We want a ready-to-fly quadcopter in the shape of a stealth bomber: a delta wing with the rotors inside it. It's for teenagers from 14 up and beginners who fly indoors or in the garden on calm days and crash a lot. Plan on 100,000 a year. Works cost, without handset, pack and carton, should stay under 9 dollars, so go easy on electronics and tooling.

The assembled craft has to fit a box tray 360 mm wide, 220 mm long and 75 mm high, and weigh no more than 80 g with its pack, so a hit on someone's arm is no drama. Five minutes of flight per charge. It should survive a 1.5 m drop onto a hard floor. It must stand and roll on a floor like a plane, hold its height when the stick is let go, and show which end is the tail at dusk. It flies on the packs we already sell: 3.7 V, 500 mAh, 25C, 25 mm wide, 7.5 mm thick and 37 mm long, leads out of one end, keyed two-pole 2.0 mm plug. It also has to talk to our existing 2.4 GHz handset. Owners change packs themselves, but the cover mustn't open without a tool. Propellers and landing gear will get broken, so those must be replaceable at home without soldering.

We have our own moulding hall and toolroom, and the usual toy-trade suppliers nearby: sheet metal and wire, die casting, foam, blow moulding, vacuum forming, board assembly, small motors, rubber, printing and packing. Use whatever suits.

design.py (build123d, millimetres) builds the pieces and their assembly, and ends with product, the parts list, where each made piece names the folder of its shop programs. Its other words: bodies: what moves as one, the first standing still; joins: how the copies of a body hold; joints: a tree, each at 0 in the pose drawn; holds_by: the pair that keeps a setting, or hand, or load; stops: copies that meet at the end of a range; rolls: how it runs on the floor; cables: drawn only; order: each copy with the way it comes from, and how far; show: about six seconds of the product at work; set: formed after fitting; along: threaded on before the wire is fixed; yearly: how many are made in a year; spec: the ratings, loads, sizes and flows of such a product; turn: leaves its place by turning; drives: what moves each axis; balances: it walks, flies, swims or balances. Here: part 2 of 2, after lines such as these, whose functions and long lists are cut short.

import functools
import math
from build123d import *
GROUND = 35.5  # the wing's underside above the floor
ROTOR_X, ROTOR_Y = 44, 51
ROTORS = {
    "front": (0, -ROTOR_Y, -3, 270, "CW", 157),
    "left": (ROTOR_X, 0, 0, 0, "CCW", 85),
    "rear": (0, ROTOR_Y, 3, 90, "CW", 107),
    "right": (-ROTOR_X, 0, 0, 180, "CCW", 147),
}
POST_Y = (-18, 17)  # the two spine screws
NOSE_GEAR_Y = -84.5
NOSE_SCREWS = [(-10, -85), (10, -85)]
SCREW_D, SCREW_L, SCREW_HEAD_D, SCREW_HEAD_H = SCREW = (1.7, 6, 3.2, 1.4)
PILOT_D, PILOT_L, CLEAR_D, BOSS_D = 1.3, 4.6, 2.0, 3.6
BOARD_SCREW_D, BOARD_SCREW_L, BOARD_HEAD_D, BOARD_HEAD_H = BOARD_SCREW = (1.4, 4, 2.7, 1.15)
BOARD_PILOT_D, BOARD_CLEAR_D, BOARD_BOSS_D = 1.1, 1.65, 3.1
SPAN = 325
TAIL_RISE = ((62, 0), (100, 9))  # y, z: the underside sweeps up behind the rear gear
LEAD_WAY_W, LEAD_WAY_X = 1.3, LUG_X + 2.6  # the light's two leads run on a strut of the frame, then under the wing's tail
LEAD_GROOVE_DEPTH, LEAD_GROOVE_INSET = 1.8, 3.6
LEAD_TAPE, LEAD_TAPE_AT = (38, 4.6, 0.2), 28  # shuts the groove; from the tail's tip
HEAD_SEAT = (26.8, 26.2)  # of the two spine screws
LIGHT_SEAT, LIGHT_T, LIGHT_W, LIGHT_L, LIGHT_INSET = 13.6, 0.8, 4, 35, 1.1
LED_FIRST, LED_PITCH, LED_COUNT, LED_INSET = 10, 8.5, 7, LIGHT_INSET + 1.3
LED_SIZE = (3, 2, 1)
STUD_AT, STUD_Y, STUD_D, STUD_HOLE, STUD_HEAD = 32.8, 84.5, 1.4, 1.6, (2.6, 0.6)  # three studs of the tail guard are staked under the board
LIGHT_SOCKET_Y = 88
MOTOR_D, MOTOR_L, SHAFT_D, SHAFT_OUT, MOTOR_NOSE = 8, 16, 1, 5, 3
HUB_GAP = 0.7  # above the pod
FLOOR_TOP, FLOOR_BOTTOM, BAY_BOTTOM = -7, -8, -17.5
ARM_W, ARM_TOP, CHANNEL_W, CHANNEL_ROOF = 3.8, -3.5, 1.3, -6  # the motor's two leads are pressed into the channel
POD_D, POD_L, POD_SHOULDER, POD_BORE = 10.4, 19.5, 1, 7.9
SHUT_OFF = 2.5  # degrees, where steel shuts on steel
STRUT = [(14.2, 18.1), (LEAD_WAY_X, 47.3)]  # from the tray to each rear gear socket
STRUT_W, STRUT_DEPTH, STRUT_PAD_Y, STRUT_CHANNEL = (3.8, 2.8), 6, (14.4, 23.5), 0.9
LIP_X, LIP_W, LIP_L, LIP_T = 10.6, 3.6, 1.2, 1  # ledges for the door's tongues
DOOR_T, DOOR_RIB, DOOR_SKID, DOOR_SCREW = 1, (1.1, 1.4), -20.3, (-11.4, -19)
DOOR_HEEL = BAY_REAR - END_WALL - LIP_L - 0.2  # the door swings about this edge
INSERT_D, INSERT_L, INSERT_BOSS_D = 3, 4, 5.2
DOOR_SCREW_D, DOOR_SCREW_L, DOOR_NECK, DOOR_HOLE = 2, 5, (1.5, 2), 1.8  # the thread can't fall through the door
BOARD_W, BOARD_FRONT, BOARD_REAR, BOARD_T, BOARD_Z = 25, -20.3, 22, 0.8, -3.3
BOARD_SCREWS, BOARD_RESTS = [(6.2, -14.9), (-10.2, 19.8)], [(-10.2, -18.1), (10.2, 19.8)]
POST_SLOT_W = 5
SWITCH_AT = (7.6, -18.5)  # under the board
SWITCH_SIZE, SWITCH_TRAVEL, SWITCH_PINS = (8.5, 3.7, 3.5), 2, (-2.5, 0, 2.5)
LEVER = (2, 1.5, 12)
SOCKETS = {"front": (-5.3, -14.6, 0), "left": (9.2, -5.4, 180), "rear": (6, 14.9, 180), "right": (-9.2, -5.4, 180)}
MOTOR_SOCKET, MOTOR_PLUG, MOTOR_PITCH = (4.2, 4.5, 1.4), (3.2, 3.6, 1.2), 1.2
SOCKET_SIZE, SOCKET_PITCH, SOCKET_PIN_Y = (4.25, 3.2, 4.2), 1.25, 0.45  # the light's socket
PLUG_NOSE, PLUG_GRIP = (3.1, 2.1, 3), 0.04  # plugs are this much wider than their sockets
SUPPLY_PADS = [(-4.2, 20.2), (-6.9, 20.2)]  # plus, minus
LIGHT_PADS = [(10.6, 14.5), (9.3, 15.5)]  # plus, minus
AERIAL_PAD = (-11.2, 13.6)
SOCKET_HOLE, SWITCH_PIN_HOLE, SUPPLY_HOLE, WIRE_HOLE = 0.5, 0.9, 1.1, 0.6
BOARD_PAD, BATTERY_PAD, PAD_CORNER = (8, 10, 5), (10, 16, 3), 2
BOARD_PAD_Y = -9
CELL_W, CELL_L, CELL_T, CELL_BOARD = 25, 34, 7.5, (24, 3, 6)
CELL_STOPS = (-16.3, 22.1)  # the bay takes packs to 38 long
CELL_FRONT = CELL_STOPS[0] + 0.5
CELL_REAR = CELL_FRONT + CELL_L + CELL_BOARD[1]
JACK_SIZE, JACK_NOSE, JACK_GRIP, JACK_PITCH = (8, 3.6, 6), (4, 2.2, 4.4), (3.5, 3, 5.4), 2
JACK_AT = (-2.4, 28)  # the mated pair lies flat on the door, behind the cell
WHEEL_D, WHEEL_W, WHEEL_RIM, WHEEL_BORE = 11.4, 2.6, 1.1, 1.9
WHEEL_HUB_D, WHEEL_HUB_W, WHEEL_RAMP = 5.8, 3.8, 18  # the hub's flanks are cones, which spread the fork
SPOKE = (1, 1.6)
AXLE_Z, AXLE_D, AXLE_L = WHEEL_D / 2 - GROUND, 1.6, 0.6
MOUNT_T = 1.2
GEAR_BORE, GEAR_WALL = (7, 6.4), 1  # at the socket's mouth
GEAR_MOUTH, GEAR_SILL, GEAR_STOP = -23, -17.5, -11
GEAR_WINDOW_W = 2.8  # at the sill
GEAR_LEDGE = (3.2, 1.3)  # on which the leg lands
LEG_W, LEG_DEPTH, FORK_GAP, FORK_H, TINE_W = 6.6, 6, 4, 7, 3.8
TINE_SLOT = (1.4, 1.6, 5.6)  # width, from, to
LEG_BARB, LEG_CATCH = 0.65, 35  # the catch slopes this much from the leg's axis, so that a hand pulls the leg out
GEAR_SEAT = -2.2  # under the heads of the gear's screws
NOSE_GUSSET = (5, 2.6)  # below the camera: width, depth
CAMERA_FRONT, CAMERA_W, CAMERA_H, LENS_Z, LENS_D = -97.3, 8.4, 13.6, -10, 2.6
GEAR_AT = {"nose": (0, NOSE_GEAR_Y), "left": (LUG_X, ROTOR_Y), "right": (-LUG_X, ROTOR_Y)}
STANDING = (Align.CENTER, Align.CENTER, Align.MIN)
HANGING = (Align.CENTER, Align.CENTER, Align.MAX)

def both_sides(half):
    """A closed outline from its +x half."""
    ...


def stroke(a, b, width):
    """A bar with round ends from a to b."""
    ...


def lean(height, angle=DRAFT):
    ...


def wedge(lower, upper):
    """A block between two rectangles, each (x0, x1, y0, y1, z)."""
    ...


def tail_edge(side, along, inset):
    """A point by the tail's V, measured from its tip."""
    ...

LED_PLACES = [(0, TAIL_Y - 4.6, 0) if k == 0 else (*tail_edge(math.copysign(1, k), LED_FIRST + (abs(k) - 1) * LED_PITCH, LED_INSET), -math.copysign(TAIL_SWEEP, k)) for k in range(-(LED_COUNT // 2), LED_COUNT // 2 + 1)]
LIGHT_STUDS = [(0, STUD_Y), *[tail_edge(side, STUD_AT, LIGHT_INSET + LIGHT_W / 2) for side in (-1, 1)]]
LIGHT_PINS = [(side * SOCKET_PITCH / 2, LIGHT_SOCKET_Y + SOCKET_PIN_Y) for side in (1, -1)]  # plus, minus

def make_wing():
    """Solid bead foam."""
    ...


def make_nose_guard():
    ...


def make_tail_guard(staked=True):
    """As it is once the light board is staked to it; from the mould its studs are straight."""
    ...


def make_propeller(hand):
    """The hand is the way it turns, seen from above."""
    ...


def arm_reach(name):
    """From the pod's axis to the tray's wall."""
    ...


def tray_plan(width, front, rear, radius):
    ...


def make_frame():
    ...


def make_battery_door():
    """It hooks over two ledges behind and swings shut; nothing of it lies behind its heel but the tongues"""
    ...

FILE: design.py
# The gear sockets are drawn about their own axis.
def gear_bore(top):
    """Takes a leg, which lands on two ledges."""
    with BuildPart() as bore:
        with BuildSketch(Plane.XY.offset(GEAR_MOUTH)):
            Rectangle(*GEAR_BORE)
        extrude(amount=top - GEAR_MOUTH, taper=0.5)
        x, y = GEAR_BORE[0] / 2, GEAR_BORE[1] / 2
        add(wedge((-x - 0.25, x + 0.25, -y - 0.25, y + 0.25, GEAR_MOUTH), (-x + 0.25, x - 0.25, -y + 0.25, y - 0.25, GEAR_MOUTH + 0.8)))
        half, edge = GEAR_LEDGE[0] / 2, y - GEAR_LEDGE[1]
        ledge = wedge((-half, half, edge, y + 0.5, GEAR_STOP), (-half - 0.1, half + 0.1, edge - 0.1, y + 0.5, top))
        add([ledge, ledge.rotate(Axis.Z, 180)], mode=Mode.SUBTRACT)
    return bore.part


def gear_windows():
    x0, x1, half = GEAR_BORE[0] / 2 - 0.15, GEAR_BORE[0] / 2 + GEAR_WALL + 0.15, GEAR_WINDOW_W / 2
    grow = lean(GEAR_SILL, SHUT_OFF)
    window = wedge((x0, x1, -half, half, GEAR_SILL), (x0 - grow, x1 + grow, -half - grow, half + grow, 0))
    return [window, window.rotate(Axis.Z, 180)]


def gear_socket():
    with BuildPart() as socket:
        with BuildSketch(Plane.XY.offset(GEAR_MOUTH)):
            RectangleRounded(GEAR_BORE[0] + 2 * GEAR_WALL, GEAR_BORE[1] + 2 * GEAR_WALL, 1.2)
        extrude(amount=-MOUNT_T - GEAR_MOUTH, taper=-0.6)
    return socket.part


def camera_hollow():
    return wedge((-2.6, 2.6, CAMERA_FRONT + 2.9, NOSE_GEAR_Y - 4.7, -CAMERA_H + 1.8), (-2.8, 2.8, CAMERA_FRONT + 2, NOSE_GEAR_Y - 4.5, 0))


def camera_lens():
    return Solid.make_cone(LENS_D / 2 - 0.1, LENS_D / 2 + 0.3, 12, Plane((0, CAMERA_FRONT + 1.7, LENS_Z), z_dir=(0, -1, 0)))


def make_nose_gear_mount():
    x, y = NOSE_SCREWS[1]
    with BuildPart() as mount:
        with BuildSketch() as plate:
            Polygon(*both_sides([(0, CAMERA_FRONT - 0.4), (4.2, CAMERA_FRONT - 0.4), (x + 3.6, y - 2.4), (x + 2.6, y + 3.2), (5, NOSE_GEAR_Y + 4.8), (0, NOSE_GEAR_Y + 4.8)]), align=None)
            fillet([v for v in plate.vertices() if abs(v.X) > x], 2)
        extrude(amount=-MOUNT_T)
        with Locations((0, NOSE_GEAR_Y)):
            add(gear_socket())
        # Dummy camera: face, neck, bead and housing, each round below
        for y0, y1, shrink in ((CAMERA_FRONT, CAMERA_FRONT + 2.2, 0.2), (CAMERA_FRONT + 1.6, NOSE_GEAR_Y - 4, 0.6), (CAMERA_FRONT + 2.9, CAMERA_FRONT + 4, 0.1), (CAMERA_FRONT + 4.7, NOSE_GEAR_Y - 3.9, 0)):
            with BuildPart(mode=Mode.PRIVATE) as slab:
                half = CAMERA_W / 2 - shrink
                add(wedge((-half + 0.2, half - 0.2, y0 + (0.7 if y0 == CAMERA_FRONT else 0.15), y1 - 0.15, shrink - CAMERA_H), (-half, half, y0, y1, -MOUNT_T)))
                fillet(slab.edges().filter_by(Axis.Y).group_by(Axis.Z)[0], 2.4 - shrink)
            add(slab.part)
        half, wall = NOSE_GUSSET[0] / 2, NOSE_GEAR_Y - GEAR_BORE[1] / 2 - GEAR_WALL
        add(wedge((0.6 - half, half - 0.6, wall + 0.1, wall + 0.5, GEAR_MOUTH + 0.4), (-half, half, wall - NOSE_GUSSET[1], wall + 0.5, 0.6 - CAMERA_H)))
        add([camera_hollow(), camera_lens()], mode=Mode.SUBTRACT)
        with Locations((0, NOSE_GEAR_Y)):
            add(gear_bore(-MOUNT_T), mode=Mode.SUBTRACT)
            add(gear_windows(), mode=Mode.SUBTRACT)
        with Locations(*NOSE_SCREWS):
            Cylinder(SCREW_HEAD_D / 2 + 0.4, -GEAR_SEAT, align=HANGING)
            Hole(CLEAR_D / 2, 3)
    return mount.part


def tine_slots():
    """One slot through both tines."""
    width, low, high = TINE_SLOT
    with BuildPart() as slot:
        with BuildSketch(Plane.YZ.offset(-LEG_W / 2)):
            with Locations((0, (low + high) / 2)):
                SlotOverall(high - low, width, rotation=90)
        extrude(amount=4 * LEG_W, taper=-1)
    return slot.part


def make_leg():
    """About the wheel's axle. Two barbs hang from the head and catch the sills of the socket's windows."""
    sill, head, half = GEAR_SILL - AXLE_Z, GEAR_STOP - AXLE_Z, LEG_W / 2
    foot = sill - 0.1
    tip = foot + LEG_BARB / math.tan(math.radians(LEG_CATCH))
    with BuildPart() as leg:
        with BuildSketch(Plane.XZ):
            Polygon(*both_sides([(0, FORK_H), (half, FORK_H), (half, FORK_H + 2), (half - 0.4, FORK_H + 2.5), (1.5, FORK_H + 2.5), (0.8, head - 1.2), (half - 0.1, head - 1.2), (half - 0.1, head - 0.5), (half - 0.5, head), (0, head)]), align=None)
        extrude(amount=LEG_DEPTH / 2, both=True)
        with BuildSketch(Plane.XZ):
            Polygon((half - 1.1, head - 0.6), (half - 0.9, foot), (half, foot), (half + LEG_BARB, tip), (half + LEG_BARB, tip + 0.2), (half - 0.05, tip + 2.4), (half - 0.2, head - 0.6), align=None)
            mirror(about=Plane.YZ)
        extrude(amount=GEAR_WINDOW_W / 2 - 0.2, both=True)
        # Fork with two stub axles; the wheel's rim passes freely between them
        for side in (-1, 1):
            with BuildSketch(Plane.YZ.offset(side * FORK_GAP / 2)):
                Polygon(*both_sides([(0, 0), (TINE_W / 2, 0), (TINE_W / 2 + 0.5, FORK_H), (0, FORK_H)]), align=None)
                Circle(TINE_W / 2)
            extrude(amount=side * (half - FORK_GAP / 2))
            with BuildSketch(Plane.YZ.offset(side * FORK_GAP / 2)):
                Circle(AXLE_D / 2)
            extrude(amount=-side * AXLE_L)
        chamfer([e for e in leg.edges().filter_by(GeomType.CIRCLE) if abs(e.arc_center.X) < FORK_GAP / 2 - 0.5], 0.1)
        add(tine_slots(), mode=Mode.SUBTRACT)
    return leg.part


def make_wheel():
    face = WHEEL_BORE / 2 + 0.25
    edge = WHEEL_HUB_W / 2 - (WHEEL_HUB_D / 2 - face) * math.tan(math.radians(WHEEL_RAMP))
    with BuildPart() as wheel:
        Cylinder(WHEEL_D / 2, WHEEL_W)
        fillet(wheel.edges().filter_by(GeomType.CIRCLE), 0.6)
        Cylinder(WHEEL_D / 2 - WHEEL_RIM, WHEEL_W, mode=Mode.SUBTRACT)
        with PolarLocations(WHEEL_D / 4 + 0.7, 4, 45):
            Box(WHEEL_D / 4, *SPOKE)
        with BuildSketch(Plane.XZ):
            Polygon((WHEEL_BORE / 2, 0), (WHEEL_HUB_D / 2, 0), (WHEEL_HUB_D / 2, edge - 0.15), (WHEEL_HUB_D / 2 - 0.15, edge + 0.05), (face, WHEEL_HUB_W / 2), (WHEEL_BORE / 2, WHEEL_HUB_W / 2), align=None)
            mirror(about=Plane.XZ)
        revolve(axis=Axis.Z)
    return wheel.part


def flight_board_plan():
    with BuildSketch() as plan:
        add(tray_plan(BOARD_W, BOARD_FRONT, BOARD_REAR, 1.5))
        for y in POST_Y:
            add(stroke((0, y), (0, 2 * y), POST_SLOT_W), mode=Mode.SUBTRACT)
        with Locations((-3, BOARD_FRONT)):  # the front motor's leads come up here
            RectangleRounded(8.6, 4, 1, mode=Mode.SUBTRACT)
    return plan.sketch


def make_flight_board():
    with BuildPart() as board:
        with BuildSketch():
            add(flight_board_plan())
            for d, places in (
                (BOARD_CLEAR_D, BOARD_SCREWS),
                (SWITCH_PIN_HOLE, [(SWITCH_AT[0] + dx, SWITCH_AT[1]) for dx in SWITCH_PINS]),
                (SUPPLY_HOLE, SUPPLY_PADS),
                (WIRE_HOLE, [AERIAL_PAD, *LIGHT_PADS]),
            ):
                with Locations(*places):
                    Circle(d / 2, mode=Mode.SUBTRACT)
        extrude(amount=BOARD_T)
    return board.part


def light_board_plan():
    outer, inner = LIGHT_INSET, LIGHT_INSET + LIGHT_W
    with BuildSketch() as plan:
        Polygon(*both_sides([tail_edge(1, 2.8, outer), tail_edge(1, LIGHT_L, outer), tail_edge(1, LIGHT_L, inner), tail_edge(1, 10, inner), (2, STUD_Y - 2)]), align=None)
        fillet(plan.vertices(), 0.6)
    return plan.sketch


def make_light_board():
    with BuildPart() as board:
        with BuildSketch():
            add(light_board_plan())
            with Locations(*LIGHT_STUDS):
                Circle(STUD_HOLE / 2, mode=Mode.SUBTRACT)
            with Locations(*LIGHT_PINS):
                Circle(SOCKET_HOLE / 2, mode=Mode.SUBTRACT)
        extrude(amount=LIGHT_T)
    return board.part


def make_pad(size):
    """Self-adhesive foam or film, drawn before it is squeezed"""
    with BuildPart() as pad:
        with BuildSketch():
            RectangleRounded(*size[:2], PAD_CORNER)
        extrude(amount=size[2])
    return pad.part


# Bought parts
def make_motor_can():
    with BuildPart() as can:
        Cylinder(MOTOR_D / 2, MOTOR_L, align=HANGING)
        fillet(can.edges().group_by(Axis.Z)[-1], 0.4)
        Cylinder(MOTOR_NOSE / 2, 0.5, align=STANDING)
        with Locations((0, 0, -MOTOR_L)):
            Cylinder(MOTOR_D / 2 - 0.5, 0.8, mode=Mode.SUBTRACT)  # the brush cap lies inside the rim
        with Locations((0, 0, 0.5)):
            Hole(SHAFT_D / 2 + 0.03, MOTOR_L - 1.5)
    return can.part


def make_motor_shaft():
    with BuildPart() as shaft:
        with Locations((0, 0, SHAFT_OUT)):
            Cylinder(SHAFT_D / 2, SHAFT_OUT + MOTOR_L - 3, align=HANGING)
        chamfer(shaft.edges().group_by(Axis.Z)[-1], 0.1)
    return shaft.part


def make_screw(d, length, head_d, head_h):
    with BuildPart() as screw:
        with BuildSketch(Plane.XZ):
            r, head = d / 2, head_d / 2
            Polygon((0, -length), (0.15, -length), (r, 0.8 * d - length), (r, 0), (head, 0), (head, 0.6 * head_h), (0.7 * head, head_h), (0, head_h), align=None)
        revolve(axis=Axis.Z)
        with Locations((0, 0, head_h)), PolarLocations(0, 2, 0, 180):
            Box(d, 0.4, 0.6 * head_h, align=HANGING, mode=Mode.SUBTRACT)
    return screw.part


def make_door_screw():
    """Pan head as ISO 7045, necked under the head."""
    with BuildPart() as screw:
        with BuildSketch(Plane.XZ):
            r, neck = DOOR_SCREW_D / 2, DOOR_NECK[0] / 2
            Polygon((0, -DOOR_SCREW_L), (neck, -DOOR_SCREW_L), (r, 0.25 - DOOR_SCREW_L), (r, -DOOR_NECK[1]), (neck, -DOOR_NECK[1]), (neck, 0), (2, 0), (2, 0.7), (1.2, 1.6), (0, 1.6), align=None)
        revolve(axis=Axis.Z)
        with Locations((0, 0, 1.6)), PolarLocations(0, 2, 0, 180):
            Box(2, 0.45, 0.9, align=HANGING, mode=Mode.SUBTRACT)
    return screw.part


def make_insert():
    with BuildPart() as insert:
        Cylinder(INSERT_D / 2, INSERT_L, align=HANGING)
        Hole(DOOR_SCREW_D / 2)
    return insert.part


def make_socket():
    """Upright header, 2 poles at 1.25 mm (PicoBlade 53047)."""
    with BuildPart() as socket:
        Box(*SOCKET_SIZE, align=STANDING)
        with Locations((0, 0, SOCKET_SIZE[2])):
            Box(*PLUG_NOSE, align=HANGING, mode=Mode.SUBTRACT)
            with Locations((0, -SOCKET_SIZE[1] / 2)):
                Box(1.2, 2, PLUG_NOSE[2], align=HANGING, mode=Mode.SUBTRACT)  # keyway
        with Locations((0, SOCKET_PIN_Y)), GridLocations(SOCKET_PITCH, 0, 2, 1):
            Cylinder(0.18, 2.2, align=HANGING)
    return socket.part


def make_plug():
    """Crimp housing, 2 poles at 1.25 mm (PicoBlade 51021), about the socket's mouth."""
    with BuildPart() as plug:
        Box(PLUG_NOSE[0] + PLUG_GRIP, *PLUG_NOSE[1:], align=HANGING)
        Box(*SOCKET_SIZE[:2], 1.2, align=STANDING)
        with Locations((0, -PLUG_NOSE[1] / 2)):
            Box(1, 0.9, PLUG_NOSE[2], align=HANGING)  # key
    return plug.part


def make_motor_socket():
    """Low header, 2 poles at 1.2 mm (Pico-EZmate 78171); the plug is pressed in from above, and its leads leave toward -y."""
    with BuildPart() as socket:
        Box(*MOTOR_SOCKET, align=STANDING)
        with Locations((0, 0, MOTOR_SOCKET[2])):
            Box(*MOTOR_PLUG, align=HANGING, mode=Mode.SUBTRACT)
            with Locations((0, -MOTOR_SOCKET[1] / 2)):
                Box(2 * MOTOR_PITCH, 2, MOTOR_PLUG[2], align=HANGING, mode=Mode.SUBTRACT)  # keyway
    return socket.part


def make_motor_plug():
    """Crimp housing, 2 poles at 1.2 mm (Pico-EZmate 78172), about the socket's top."""
    with BuildPart() as plug:
        Box(MOTOR_PLUG[0] + PLUG_GRIP, *MOTOR_PLUG[1:], align=HANGING)
        Box(2 * MOTOR_PITCH - 0.1, MOTOR_SOCKET[1] / 2, MOTOR_PLUG[2], align=(Align.CENTER, Align.MAX, Align.MAX))  # key
    return plug.part


def make_switch_body():
    """Upright slide switch; the lever slides along x."""
    with BuildPart() as body:
        Box(*SWITCH_SIZE, align=STANDING)
        with Locations((0, 0, SWITCH_SIZE[2])):
            Box(LEVER[0] + SWITCH_TRAVEL, LEVER[1] + 0.1, 2, align=HANGING, mode=Mode.SUBTRACT)
        with Locations(*[(x, 0) for x in SWITCH_PINS]):
            Box(0.6, 0.4, 2, align=HANGING)
    return body.part


def make_switch_lever():
    with BuildPart() as lever:
        with Locations((-SWITCH_TRAVEL / 2, 0, SWITCH_SIZE[2] - 1.95)):
            Box(*LEVER[:2], LEVER[2] + 1.95, align=STANDING)
    return lever.part


def make_led():
    """Side-view LED; it shines toward +y."""
    with BuildPart() as led:
        with BuildSketch():
            Rectangle(LED_SIZE[0], LED_SIZE[1] / 2, align=(Align.CENTER, Align.MAX))
            RectangleRounded(LED_SIZE[1], LED_SIZE[1], 0.9)
        extrude(amount=LED_SIZE[2])
    return led.part


def make_battery():
    """About the middle of its upper front edge; the leads leave the rear end."""
    with BuildPart() as cell:
        Box(CELL_W, CELL_L, CELL_T, align=(Align.CENTER, Align.MIN, Align.MAX))
        fillet(cell.edges().filter_by(Axis.Y), 2)
        chamfer(cell.faces().filter_by(Axis.Y).edges(), 0.4)
        with BuildSketch(Plane.XZ.offset(-CELL_L)):  # the protection board under its tape
            with Locations((0, -CELL_T / 2)):
                RectangleRounded(CELL_BOARD[0], CELL_BOARD[2], 1.8)
        extrude(amount=-CELL_BOARD[1])
    return cell.part


def make_battery_socket():
    """2 poles at 2.0 mm (Molex 51006); the mouth looks toward +x."""
    with BuildPart() as socket:
        Box(*JACK_SIZE, align=(Align.MAX, Align.CENTER, Align.CENTER))
        Box(*JACK_NOSE, align=(Align.MAX, Align.CENTER, Align.CENTER), mode=Mode.SUBTRACT)
        with Locations((0, JACK_NOSE[1] / 2)):
            Box(JACK_NOSE[0], 2, 1.2, align=(Align.MAX, Align.CENTER, Align.CENTER), mode=Mode.SUBTRACT)  # keyway
    return socket.part


def make_battery_plug():
    """2 poles at 2.0 mm (Molex 51005), about the socket's mouth."""
    with BuildPart() as plug:
        Box(*JACK_NOSE[:2], JACK_NOSE[2] + PLUG_GRIP, align=(Align.MAX, Align.CENTER, Align.CENTER))
        Box(*JACK_GRIP, align=(Align.MIN, Align.CENTER, Align.CENTER))
        with Locations((0, JACK_NOSE[1] / 2)):
            Box(JACK_NOSE[0], 0.9, 1, align=(Align.MAX, Align.CENTER, Align.CENTER))  # key
    return plug.part


def place(x, y, z, turn=0):
    """A place on the airframe."""
    return Location((x, y, z + GROUND), turn)


UPSIDE_DOWN = Rotation(180, 0, 0)
BOARD_TOP = BOARD_Z + BOARD_T
JACK_MOUTH = (*JACK_AT, BAY_BOTTOM + JACK_SIZE[1] / 2)
TAIL_SLOPE = math.atan2(TAIL_RISE[1][1], TAIL_RISE[1][0] - TAIL_RISE[0][0])


def under_tail(x, y, depth=0):
    """A point of the wing's underside behind the rear gear, or so deep above it."""
    return (x, y, max(y - TAIL_RISE[0][0], 0) * math.tan(TAIL_SLOPE) + depth)


def tape_place():
    middle, ahead = (Vector(under_tail(*tail_edge(1, along, LEAD_GROOVE_INSET), GROUND)) for along in (LEAD_TAPE_AT, LEAD_TAPE_AT + 1))
    return Plane(middle, x_dir=ahead - middle, z_dir=(0, math.sin(TAIL_SLOPE), -math.cos(TAIL_SLOPE))).location


def rotors(hand):
    return [(x, y, top, turn) for x, y, top, _, its_hand, turn in ROTORS.values() if its_hand == hand]


if __name__ == "__main__":
    can, shaft, socket, plug, led = make_motor_can(), make_motor_shaft(), make_motor_socket(), make_motor_plug(), make_led()
    clockwise, anticlockwise = make_propeller("CW"), make_propeller("CCW")
    screw, board_screw, leg, wheel = make_screw(*SCREW), make_screw(*BOARD_SCREW), make_leg(), make_wheel()
    assembly = Compound(children=[
        place(0, 0, 0) * make_frame(),  # Frame-1
        place(0, 0, 0) * make_wing(),  # Wing-1
        place(0, 0, 0) * make_nose_guard(),  # Nose guard-1
        place(0, 0, 0) * make_tail_guard(),  # Tail guard-1
        *[place(x, y, top - POD_SHOULDER) * can for x, y, top, _ in rotors("CW")],  # Motor can CW
        *[place(x, y, top - POD_SHOULDER) * shaft for x, y, top, _ in rotors("CW")],  # Motor shaft CW
        *[place(x, y, top + HUB_GAP, turn) * clockwise for x, y, top, turn in rotors("CW")],  # Propeller CW
        *[place(x, y, top - POD_SHOULDER) * can for x, y, top, _ in rotors("CCW")],  # Motor can CCW
        *[place(x, y, top - POD_SHOULDER) * shaft for x, y, top, _ in rotors("CCW")],  # Motor shaft CCW
        *[place(x, y, top + HUB_GAP, turn) * anticlockwise for x, y, top, turn in rotors("CCW")],  # Propeller CCW
        place(0, 0, BOARD_Z) * make_flight_board(),  # Flight board-1
        place(0, BOARD_PAD_Y, FLOOR_TOP) * make_pad(BOARD_PAD),  # Board pad-1
        *[place(x, y, BOARD_TOP, turn) * socket for x, y, turn in SOCKETS.values()],  # Motor socket
        *[place(x, y, BOARD_TOP + MOTOR_SOCKET[2], turn) * plug for x, y, turn in SOCKETS.values()],  # Motor plug
        place(*SWITCH_AT, BOARD_Z) * UPSIDE_DOWN * make_switch_body(),  # Power switch-1
        place(*SWITCH_AT, BOARD_Z) * UPSIDE_DOWN * make_switch_lever(),  # Power switch lever-1
        place(0, 0, LIGHT_SEAT) * make_light_board(),  # Light board-1
        *[place(x, y, LIGHT_SEAT + LIGHT_T, turn) * led for x, y, turn in LED_PLACES],  # Tail LED
        place(0, LIGHT_SOCKET_Y, LIGHT_SEAT, 180) * UPSIDE_DOWN * make_socket(),  # Lead socket-1
        place(0, LIGHT_SOCKET_Y, LIGHT_SEAT - SOCKET_SIZE[2], 180) * UPSIDE_DOWN * make_plug(),  # Lead plug-1
        tape_place() * make_pad(LEAD_TAPE),  # Lead tape-1
        place(0, CELL_FRONT, FLOOR_BOTTOM) * make_battery(),  # Battery-1
        place(*JACK_MOUTH, 180) * Rotation(90, 0, 0) * make_battery_socket(),  # Battery socket-1
        place(*JACK_MOUTH, 180) * Rotation(90, 0, 0) * make_battery_plug(),  # Battery plug-1
        place(0, 0, 0) * make_battery_door(),  # Battery door-1
        place(0, sum(CELL_STOPS) / 2, BAY_BOTTOM) * make_pad(BATTERY_PAD),  # Battery pad-1
        place(0, 0, 0) * make_nose_gear_mount(),  # Nose gear mount-1
        *[place(x, y, AXLE_Z) * leg for x, y in GEAR_AT.values()],  # Leg
        *[place(x, y, AXLE_Z) * Rotation(0, 90, 0) * wheel for x, y in GEAR_AT.values()],  # Wheel
        *[place(x, y, BOARD_TOP) * board_screw for x, y in BOARD_SCREWS],  # Board screw
        *[place(0, y, seat) * screw for y, seat in zip(POST_Y, HEAD_SEAT)],  # Screw
        *[place(x, y, GEAR_SEAT) * UPSIDE_DOWN * screw for x, y in [*NOSE_SCREWS, GEAR_AT["left"], GEAR_AT["right"]]],  # Screw
        place(*DOOR_SCREW, BAY_BOTTOM) * UPSIDE_DOWN * make_insert(),  # Door insert-1
        place(*DOOR_SCREW, BAY_BOTTOM - DOOR_T) * UPSIDE_DOWN * make_door_screw(),  # Door screw-1
    ])


def point(x, y, z):
    return [x, y, z + GROUND]


def cable(d, colour, way):
    """way: points on the airframe, each with the direction in which the wire passes."""
    return {"d": d, "finish": f"{colour} plastic", "through": [["frame", point(*p), list(heading)] for p, heading in way]}


UP, DOWN, AFT, FORWARD, LEFT, RIGHT = (0, 0, 1), (0, 0, -1), (0, 1, 0), (0, -1, 0), (1, 0, 0), (-1, 0, 0)


def bend(start, before, after, radius):
    """A quarter circle from one heading to the next."""
    start, before, after = Vector(start), Vector(before), Vector(after)
    turns = [math.radians(a) for a in (30, 60, 90)]
    return [(tuple(start + radius * (before * math.sin(a) + after * (1 - math.cos(a)))), tuple(before * math.cos(a) + after * math.sin(a))) for a in turns]


MOTOR_WIRE, LIGHT_WIRE, SUPPLY_WIRE = 0.7, 0.6, 1.3  # over the insulation: AWG 28, 30 and 22


def plug_entry(name, pole):
    """Where a motor's lead enters its plug, and its heading; pole 0 is plus."""
    x, y, turn = SOCKETS[name]
    p = (Location((x, y), turn) * Pos((pole - 0.5) * MOTOR_PITCH, -MOTOR_SOCKET[1] / 2)).position
    return (p.X, p.Y, BOARD_TOP + MOTOR_SOCKET[2] - MOTOR_PLUG[2] / 2), FORWARD if turn else AFT


def motor_lead(name, pole):
    """Out of the pod's foot, up its slit, along the arm's channel, up past the board's edge and into its plug."""
    x, y, top, way, hand, _ = ROTORS[name]
    foot, radius = top - POD_SHOULDER - MOTOR_L, 3 * MOTOR_WIRE
    side = (CHANNEL_W - MOTOR_WIRE) * (0.5 - pole) * (1 if name == "rear" else -1)
    inward = (-math.cos(math.radians(way)), -math.sin(math.radians(way)), 0)
    along = lambda s, z: (x + s * inward[0] + side * inward[1], y + s * inward[1] - side * inward[0], z)
    reach, (end, heading), level = arm_reach(name), plug_entry(name, pole), CHANNEL_ROOF - 0.8
    run = [(along(0.4, foot + 0.6), DOWN), (along(2.5, foot - 1.6), inward), (along(4.6, foot + 0.6), UP), (along(4.6, level - 2.6), UP), (along(7.2, level), inward), (along(reach - 8, level), inward)]
    if name == "front":  # under the post's rib and up through the floor, the plus lead below the other
        entry = along(reach + 1, FLOOR_BOTTOM - 2.5 + pole * 0.7)
        rise = (end[0], end[1] - radius - 0.4, end[2] - radius)
        run += [(entry, inward), *bend(entry, inward, RIGHT, radius + side), ((*rise[:2], FLOOR_TOP - 0.5), UP), (rise, UP), *bend(rise, UP, AFT, radius)]
    else:
        past_wall = reach + (0.8 if name == "rear" else -0.3)
        entry, rise = along(past_wall, level - (0 if name == "rear" else 0.8)), along(past_wall + radius, BOARD_TOP - 0.6)
        arch = bend(rise, UP, LEFT, radius + 0.3 + side) if name == "rear" else bend(rise, UP, inward, radius)
        run += [(entry, inward), *bend(entry, inward, UP, radius), (rise, UP), *arch, ((end[0], max(end[1], arch[-1][0][1] - radius - 0.3) + 0.2, end[2] + 0.1), heading)]
    return cable(MOTOR_WIRE, {"CW": ("red", "blue"), "CCW": ("white", "black")}[hand][pole], [*run, (end, heading)])

def light_lead(pole):
    """From the board along the left strut and over its socket, then in the wing's groove to the plug under the tail."""
    side, level, deep = LIGHT_WIRE * (0.5 - pole), -STRUT_CHANNEL / 2, LEAD_GROOVE_DEPTH / 2
    root, end = (Vector(*p, level) for p in STRUT)
    out = (end - root).normalized()
    on_strut = lambda p: (tuple(p + out.cross(Vector(UP)) * side), tuple(out))
    in_groove = lambda along: Vector(under_tail(*tail_edge(1, along, LEAD_GROOVE_INSET - side), deep))
    aft = tuple(in_groove(10) - in_groove(11))
    x, back = LEAD_WAY_X + side, LIGHT_SEAT - SOCKET_SIZE[2] - 1.2
    run = [((*LIGHT_PADS[pole], BOARD_TOP), UP), on_strut(root - out * 2), on_strut(end - out), ((x, end.Y + 1, level), AFT), ((x, ROTOR_Y + 4.5, level), AFT), ((x, ROTOR_Y + 9.8, deep), AFT)]
    run += [(tuple(in_groove(48.8)), aft), (tuple(in_groove(8)), aft), ((1.6 - pole * 0.7, LIGHT_PINS[pole][1] + 1 - pole * 1.6, back - 1.7), (-1, 0.8 * pole - 0.8, 0)), ((*LIGHT_PINS[pole], back), UP)]
    return cable(LIGHT_WIRE, ("red", "black")[pole], run)


def jack_loop(back, way, lane, pole):
    """Half a turn from a lane under the bay's roof into the back of plug or socket."""
    start, end = Vector(back, lane, FLOOR_BOTTOM - 0.75), Vector(back, JACK_AT[1] + JACK_PITCH * (pole - 0.5), JACK_MOUTH[2])
    across, radius = (end - start).normalized(), (end - start).length / 2
    first = bend(start, way, across, radius)
    return [(tuple(start), way), *first, *bend(first[-1][0], across, -Vector(way), radius)]


def pigtail(pole):
    """Down through the floor, across behind the cell and in a loop to the socket, which can so be drawn out of the bay."""
    (x, y), lane = SUPPLY_PADS[pole], CELL_REAR + 1 + 1.5 * pole
    loop = jack_loop(JACK_AT[0] + JACK_SIZE[0], LEFT, lane, pole)
    drop = [((x, y, BOARD_Z), DOWN), ((x + 0.5, CELL_REAR + 0.7, FLOOR_TOP - 0.5), (0.3, 0.25, -1)), ((x + 3, lane - 0.1 * pole, FLOOR_BOTTOM - 1.2), (1, 0.3 * pole, 0))]
    return cable(SUPPLY_WIRE, ("red", "black")[pole], [*drop, *loop])


def battery_lead(pole):
    """From the corner of the protection board, under the pigtail and in a loop to its plug."""
    lane, z = CELL_REAR + 3.2 + 2.2 * pole, FLOOR_BOTTOM - CELL_T / 2
    loop = jack_loop(JACK_AT[0] - JACK_GRIP[0], RIGHT, CELL_REAR + 4 + 1.5 * pole, pole)
    return cable(SUPPLY_WIRE, ("red", "black")[pole], [((6 + 2.2 * pole, CELL_REAR, z), (-1, 1, 0)), ((0.5, lane, z + 0.6), (-1, 0.1, 0.35)), *loop])


TOP_RPM = 34000  # with the propeller on
MOTORS = {hand: f"coreless motor 8 x 16, shaft 1, 3.7 V, 1.5 A, 50000 rpm, {way}, AWG 28 leads" for hand, way in (("CW", "clockwise, red and blue"), ("CCW", "anticlockwise, white and black"))}
SWITCH = "slide switch SS12D00, SPDT, 8.5 x 3.7, 2 mm travel, lever 12, 0.3 A, pins clipped"
COPY_OF = {"front": "CW-1", "left": "CCW-1", "rear": "CW-2", "right": "CCW-2"}
BLACK = "black plastic"


def copies(name, count):
    return [f"{name}-{k + 1}" for k in range(count)]


def step(names, way, travel):
    return {"put": names, "from": list(way), "travel": travel}


product = {
    "name": "Foam delta-wing toy quadcopter",
    "yearly": 100000,
    "pieces": {
        "Frame": {"folder": "frame", "material": "ABS", "finish": BLACK},
        "Wing": {"folder": "wing", "material": "foam", "finish": "#8b97a5 plastic"},
        "Nose guard": {"folder": "nose_guard", "material": "PP", "finish": BLACK},
        "Tail guard": {"folder": "tail_guard", "material": "PP", "finish": BLACK, "set": True},
        "Propeller CW": {"folder": "propeller_cw", "material": "PP", "finish": BLACK},
        "Propeller CCW": {"folder": "propeller_ccw", "material": "PP", "finish": BLACK},
        "Battery door": {"folder": "battery_door", "material": "ABS", "finish": BLACK},
        "Nose gear mount": {"folder": "nose_gear_mount", "material": "ABS", "finish": BLACK},
        "Leg": {"folder": "leg", "material": "PA6", "finish": BLACK},
        "Wheel": {"folder": "wheel", "material": "acetal (POM)", "finish": BLACK},
        "Flight board": {"folder": "flight_board", "material": "FR4", "finish": "green"},
        "Light board": {"folder": "light_board", "material": "FR4", "finish": "white"},
        "Board pad": {"folder": "board_pad", "material": "foam", "finish": "black rubber"},
        "Battery pad": {"folder": "battery_pad", "material": "foam", "finish": "black rubber"},
        "Lead tape": {"folder": "lead_tape", "material": "PET", "finish": "#8b97a5 plastic"},
        **{f"Motor can {hand}": {"bought": motor, "material": "steel, nickel plated", "finish": "nickel", "grams": 3.5} for hand, motor in MOTORS.items()},
        **{f"Motor shaft {hand}": {"bought": motor, "material": "stainless steel", "finish": "steel", "grams": 0.15} for hand, motor in MOTORS.items()},
        "Battery": {"bought": "protected lithium polymer pouch battery 752534, 3.7 V, 0.5 Ah, 25 C, 7.5 x 25 x 37", "material": "cell in aluminium foil", "finish": "aluminium", "grams": 13.5},
        "Battery plug": {"bought": "keyed plug, 2 poles, 2.0 mm pitch, 51005", "material": "PA6", "finish": "white plastic", "grams": 0.2},
        "Battery socket": {"bought": "keyed socket, 2 poles, 2.0 mm pitch, 51006", "material": "PA6", "finish": "white plastic", "grams": 0.25},
        "Motor socket": {"bought": "keyed header, 2 poles, 1.2 mm pitch, 3 A, Pico-EZmate 78171-0002", "material": "PA6", "finish": BLACK, "grams": 0.03},
        "Motor plug": {"bought": "keyed plug, 2 poles, 1.2 mm pitch, 3 A, Pico-EZmate 78172-0002", "material": "PA6", "finish": BLACK, "grams": 0.03},
        "Lead socket": {"bought": "keyed header, 2 poles, 1.25 mm pitch, 53047-0210", "material": "PA6", "finish": "white plastic", "grams": 0.07},
        "Lead plug": {"bought": "keyed plug, 2 poles, 1.25 mm pitch, 51021-0200", "material": "PA6", "finish": "white plastic", "grams": 0.05},
        "Power switch": {"bought": SWITCH, "material": "zinc steel", "finish": "zinc steel", "grams": 0.24},
        "Power switch lever": {"bought": SWITCH, "material": "pom", "finish": BLACK, "grams": 0.06},
        "Tail LED": {"bought": "side-view LED 3 x 2 x 1 (KPA-3010), red, 2 V, 20 mA", "material": "epoxy", "finish": "#ff4f9e plastic", "grams": 0.01},
        "Screw": {"bought": f"TAPPING {SCREW_D}x{SCREW_L}", "finish": "blackened steel"},
        "Board screw": {"bought": f"TAPPING {BOARD_SCREW_D}x{BOARD_SCREW_L}", "finish": "zinc steel"},
        "Door insert": {"bought": f"INSERT M{DOOR_SCREW_D}x{INSERT_L}"},
        "Door screw": {"bought": f"captive pan head screw M{DOOR_SCREW_D} x {DOOR_SCREW_L}, cross recess", "material": "steel", "finish": "blackened steel", "grams": 0.2, "threads": [{"male": True, "d": DOOR_SCREW_D, "pitch": 0.4, "from": [0, 0, -DOOR_NECK[1]], "to": [0, 0, -DOOR_SCREW_L]}]},
    },
    "bodies": {
        "frame": ["Frame-1"],
        **{f"{name} rotor": [f"Motor shaft {copy}", f"Propeller {copy}"] for name, copy in COPY_OF.items()},
        **{f"{name} wheel": [f"Wheel-{k + 1}"] for k, name in enumerate(GEAR_AT)},
        "switch lever": ["Power switch lever-1"],
    },
    "joins": [
        *[[f"Motor can {copy}", "Frame-1", "snap"] for copy in COPY_OF.values()],  # each can is also pressed between three ribs
        *[[f"Propeller {copy}", f"Motor shaft {copy}", "press"] for copy in COPY_OF.values()],
        *[[part, "Flight board-1", "solder"] for part in [*copies("Motor socket", 4), "Power switch-1"]],
        *[[plug, socket, "press"] for plug, socket in zip([*copies("Motor plug", 4), "Lead plug-1"], [*copies("Motor socket", 4), "Lead socket-1"])],  # contacts and friction lock hold them
        *[[part, "Light board-1", "solder"] for part in [*copies("Tail LED", LED_COUNT), "Lead socket-1"]],
        ["Tail guard-1", "Light board-1", "stake"],
        ["Lead tape-1", "Wing-1", "glue"],
        ["Board pad-1", "Frame-1", "glue"],
        ["Battery pad-1", "Battery door-1", "glue"],
        ["Door insert-1", "Frame-1", "press"],  # its knurl is melted in
        ["Battery plug-1", "Battery socket-1", "press"],  # the contacts hold it, and the pair hangs on its leads
        *[[leg, mount, "snap"] for leg, mount in zip(copies("Leg", 3), ["Nose gear mount-1", "Frame-1", "Frame-1"])],
        *[[wheel, leg, "snap"] for wheel, leg in zip(copies("Wheel", 3), copies("Leg", 3))],  # each then turns freely on its two stubs
    ],
    "joints": [
        *[{"name": f"{name} rotor", "type": "hinge", "on": "frame", "moves": f"{name} rotor", "at": point(x, y, top), "axis": DOWN if hand == "CW" else UP} for name, (x, y, top, _, hand, _) in ROTORS.items()],
        *[{"name": f"{name} wheel", "type": "hinge", "on": "frame", "moves": f"{name} wheel", "at": point(x, y, AXLE_Z), "axis": [1, 0, 0]} for name, (x, y) in GEAR_AT.items()],
        {"name": "power", "type": "slide", "on": "frame", "moves": "switch lever", "at": point(*SWITCH_AT, BOARD_Z - SWITCH_SIZE[2]), "axis": LEFT, "range": [0, SWITCH_TRAVEL], "holds_by": ["Power switch lever-1", "Power switch-1"]},
    ],
    "stops": [{"joint": "power", "at": end, "between": ["Power switch lever-1", "Power switch-1"]} for end in (0, SWITCH_TRAVEL)],
    # Direct drive. Hovering takes 0.7 mN m at 24,000 rpm; full throttle is 1.4 to 1.5 mN m at 34,000 rpm, for 36 g of thrust from each propeller.
    "drives": [{"joint": f"{name} rotor", "by": [f"Motor can {copy}", f"Motor shaft {copy}"], "rated": 0.001, "peak": 0.0015, "speed": TOP_RPM * 6} for name, copy in COPY_OF.items()],
    "balances": True,
    "rolls": {"along": FORWARD, "wheels": [[f"{name} wheel", f"Wheel-{k + 1}"] for k, name in enumerate(GEAR_AT)]},
    # Supply rails
    # VBAT, 3.7 V (3.0 to 4.2), up to 6 A in flight and 9 A at full throttle: cell > the 2.0 mm plug that such cells are sold with > AWG 22 pigtail > pads J1 > shunt R5.
    # VSW, 3.7 V, 120 mA: VBAT through the power switch (rated 0.3 A); it feeds only the regulator and the tail light.
    # +3V0, 3.0 V, 40 mA: regulator U4 > controller U1, gyro and accelerometer U2 and barometer U5 (I2C), radio U3 (SPI, wire aerial), shunt amplifier U6.
    # Front, left, rear and right motors, up to 1.5 A each in flight and 2.2 A at full throttle: MOSFETs Q1 to Q4 > 3 A sockets J2 to J5 > AWG 28 leads under each arm.
    # A jammed rotor adds 3 to 4.5 A, which U1 reads at the shunt; it then stops all motors. The barometer holds the height with the stick let go.
    # Tail light, 80 mA: VSW > resettable fuse F1 and MOSFET Q5 > pads J6 > a pair of leads along the left strut and under the tail > plug > light board.
    # With the switch off, pull-down resistors hold every MOSFET off. There are no brakes or encoders.
    "cables": [
        *[motor_lead(name, pole) for name in ROTORS for pole in (0, 1)],
        *[lead(pole) for lead in (light_lead, pigtail, battery_lead) for pole in (0, 1)],
        cable(0.6, "grey", [((*AERIAL_PAD, BOARD_TOP), UP), ((-10.6, 12.6, 3), (0.2, -0.3, 1)), ((-9, 7.5, 7.2), FORWARD), ((-9, -11, 7.2), FORWARD)]),  # quarter-wave aerial
    ],
    "order": [
        {"group": "core", "steps": [
            {"put": ["Frame-1"]},
            step(["Door insert-1"], DOWN, 10),
            *[step([f"Motor can {copy}", f"Motor shaft {copy}"], DOWN, 30) for copy in COPY_OF.values()],
            step(["Board pad-1"], UP, 35),
            {"group": "flight board", "steps": [{"put": ["Flight board-1"]}, step(copies("Motor socket", 4), UP, 8), step(["Power switch-1", "Power switch lever-1"], DOWN, 8)]},
            step(["@flight board"], UP, 50),  # it comes with its aerial, pigtail and light lead; this is laid in the left strut
            step(copies("Board screw", 2), UP, 35),
            step(copies("Motor plug", 4), UP, 30),
            step([f"Propeller {copy}" for copy in COPY_OF.values()], UP, 30),
        ]},
        {"put": ["@core"]},
        {"group": "top", "steps": [
            {"put": ["Wing-1"]},
            step(["Nose guard-1"], UP, 30),
            {"group": "tail", "steps": [
                {"put": ["Tail guard-1"]},
                {"group": "tail light", "steps": [{"put": ["Light board-1"]}, step(copies("Tail LED", LED_COUNT), UP, 5), step(["Lead socket-1"], DOWN, 8)]},
                step(["@tail light"], DOWN, 20),
            ]},
            step(["@tail"], UP, 32),
            step(["Nose gear mount-1"], DOWN, 30),
            step(["Screw-3", "Screw-4"], DOWN, 32),
        ]},
        step(["@top"], UP, 55),
        step(["Screw-1", "Screw-2"], UP, 12),
        step(["Screw-5", "Screw-6"], DOWN, 32),
        step(["Lead plug-1"], DOWN, 15),  # then its lead is laid in the groove
        step(["Lead tape-1"], DOWN, 15),
        step(copies("Leg", 3), DOWN, 20),
        step(copies("Wheel", 3), DOWN, 12),
        step(["Battery-1"], DOWN, 20),
        {"group": "supply", "steps": [{"put": ["Battery socket-1"]}, step(["Battery plug-1"], RIGHT, 8)]},  # joined outside the bay, where the socket hangs on its pigtail
        step(["@supply"], DOWN, 15),
        {"group": "door", "steps": [{"put": ["Battery door-1"]}, step(["Battery pad-1"], UP, 8)]},
        {"put": ["@door"], "turn": {"at": point(0, DOOR_HEEL, BAY_BOTTOM), "axis": LEFT, "angle": 20}, "path": [[0, -LIP_L, 0], [0, 0, -15]]},
        step(["Door screw-1"], DOWN, 12),  # its thread cuts through the door's hole, and it stays in the door from then on
    ],
    "show": [
        {"move": {"power": SWITCH_TRAVEL}, "light": True, "seconds": 0.6},
        {"move": {f"{name} rotor": 720 for name in ROTORS}, "seconds": 1.2},
        {"move": {**{f"{name} rotor": 2520 for name in ROTORS}, "roll": 120}, "seconds": 1.8, "steady": True},
        {"move": {"front rotor": 3780, "rear rotor": 3780, "left rotor": 3240, "right rotor": 3240}, "seconds": 0.9, "steady": True},
        {"move": {"front rotor": 4500, "rear rotor": 5040, "left rotor": 4320, "right rotor": 4320}, "seconds": 0.9, "steady": True},
        {"move": {"front rotor": 5400, "rear rotor": 6120, "left rotor": 5400, "right rotor": 5040}, "seconds": 0.9, "steady": True},
    ],
    "spec": {"size": [SPAN, None, 65], "grams": 67, "volts": 3.7, "watts": 17, "run_hours": 0.083, "drop_mm": 1500, "rpm": TOP_RPM},
}
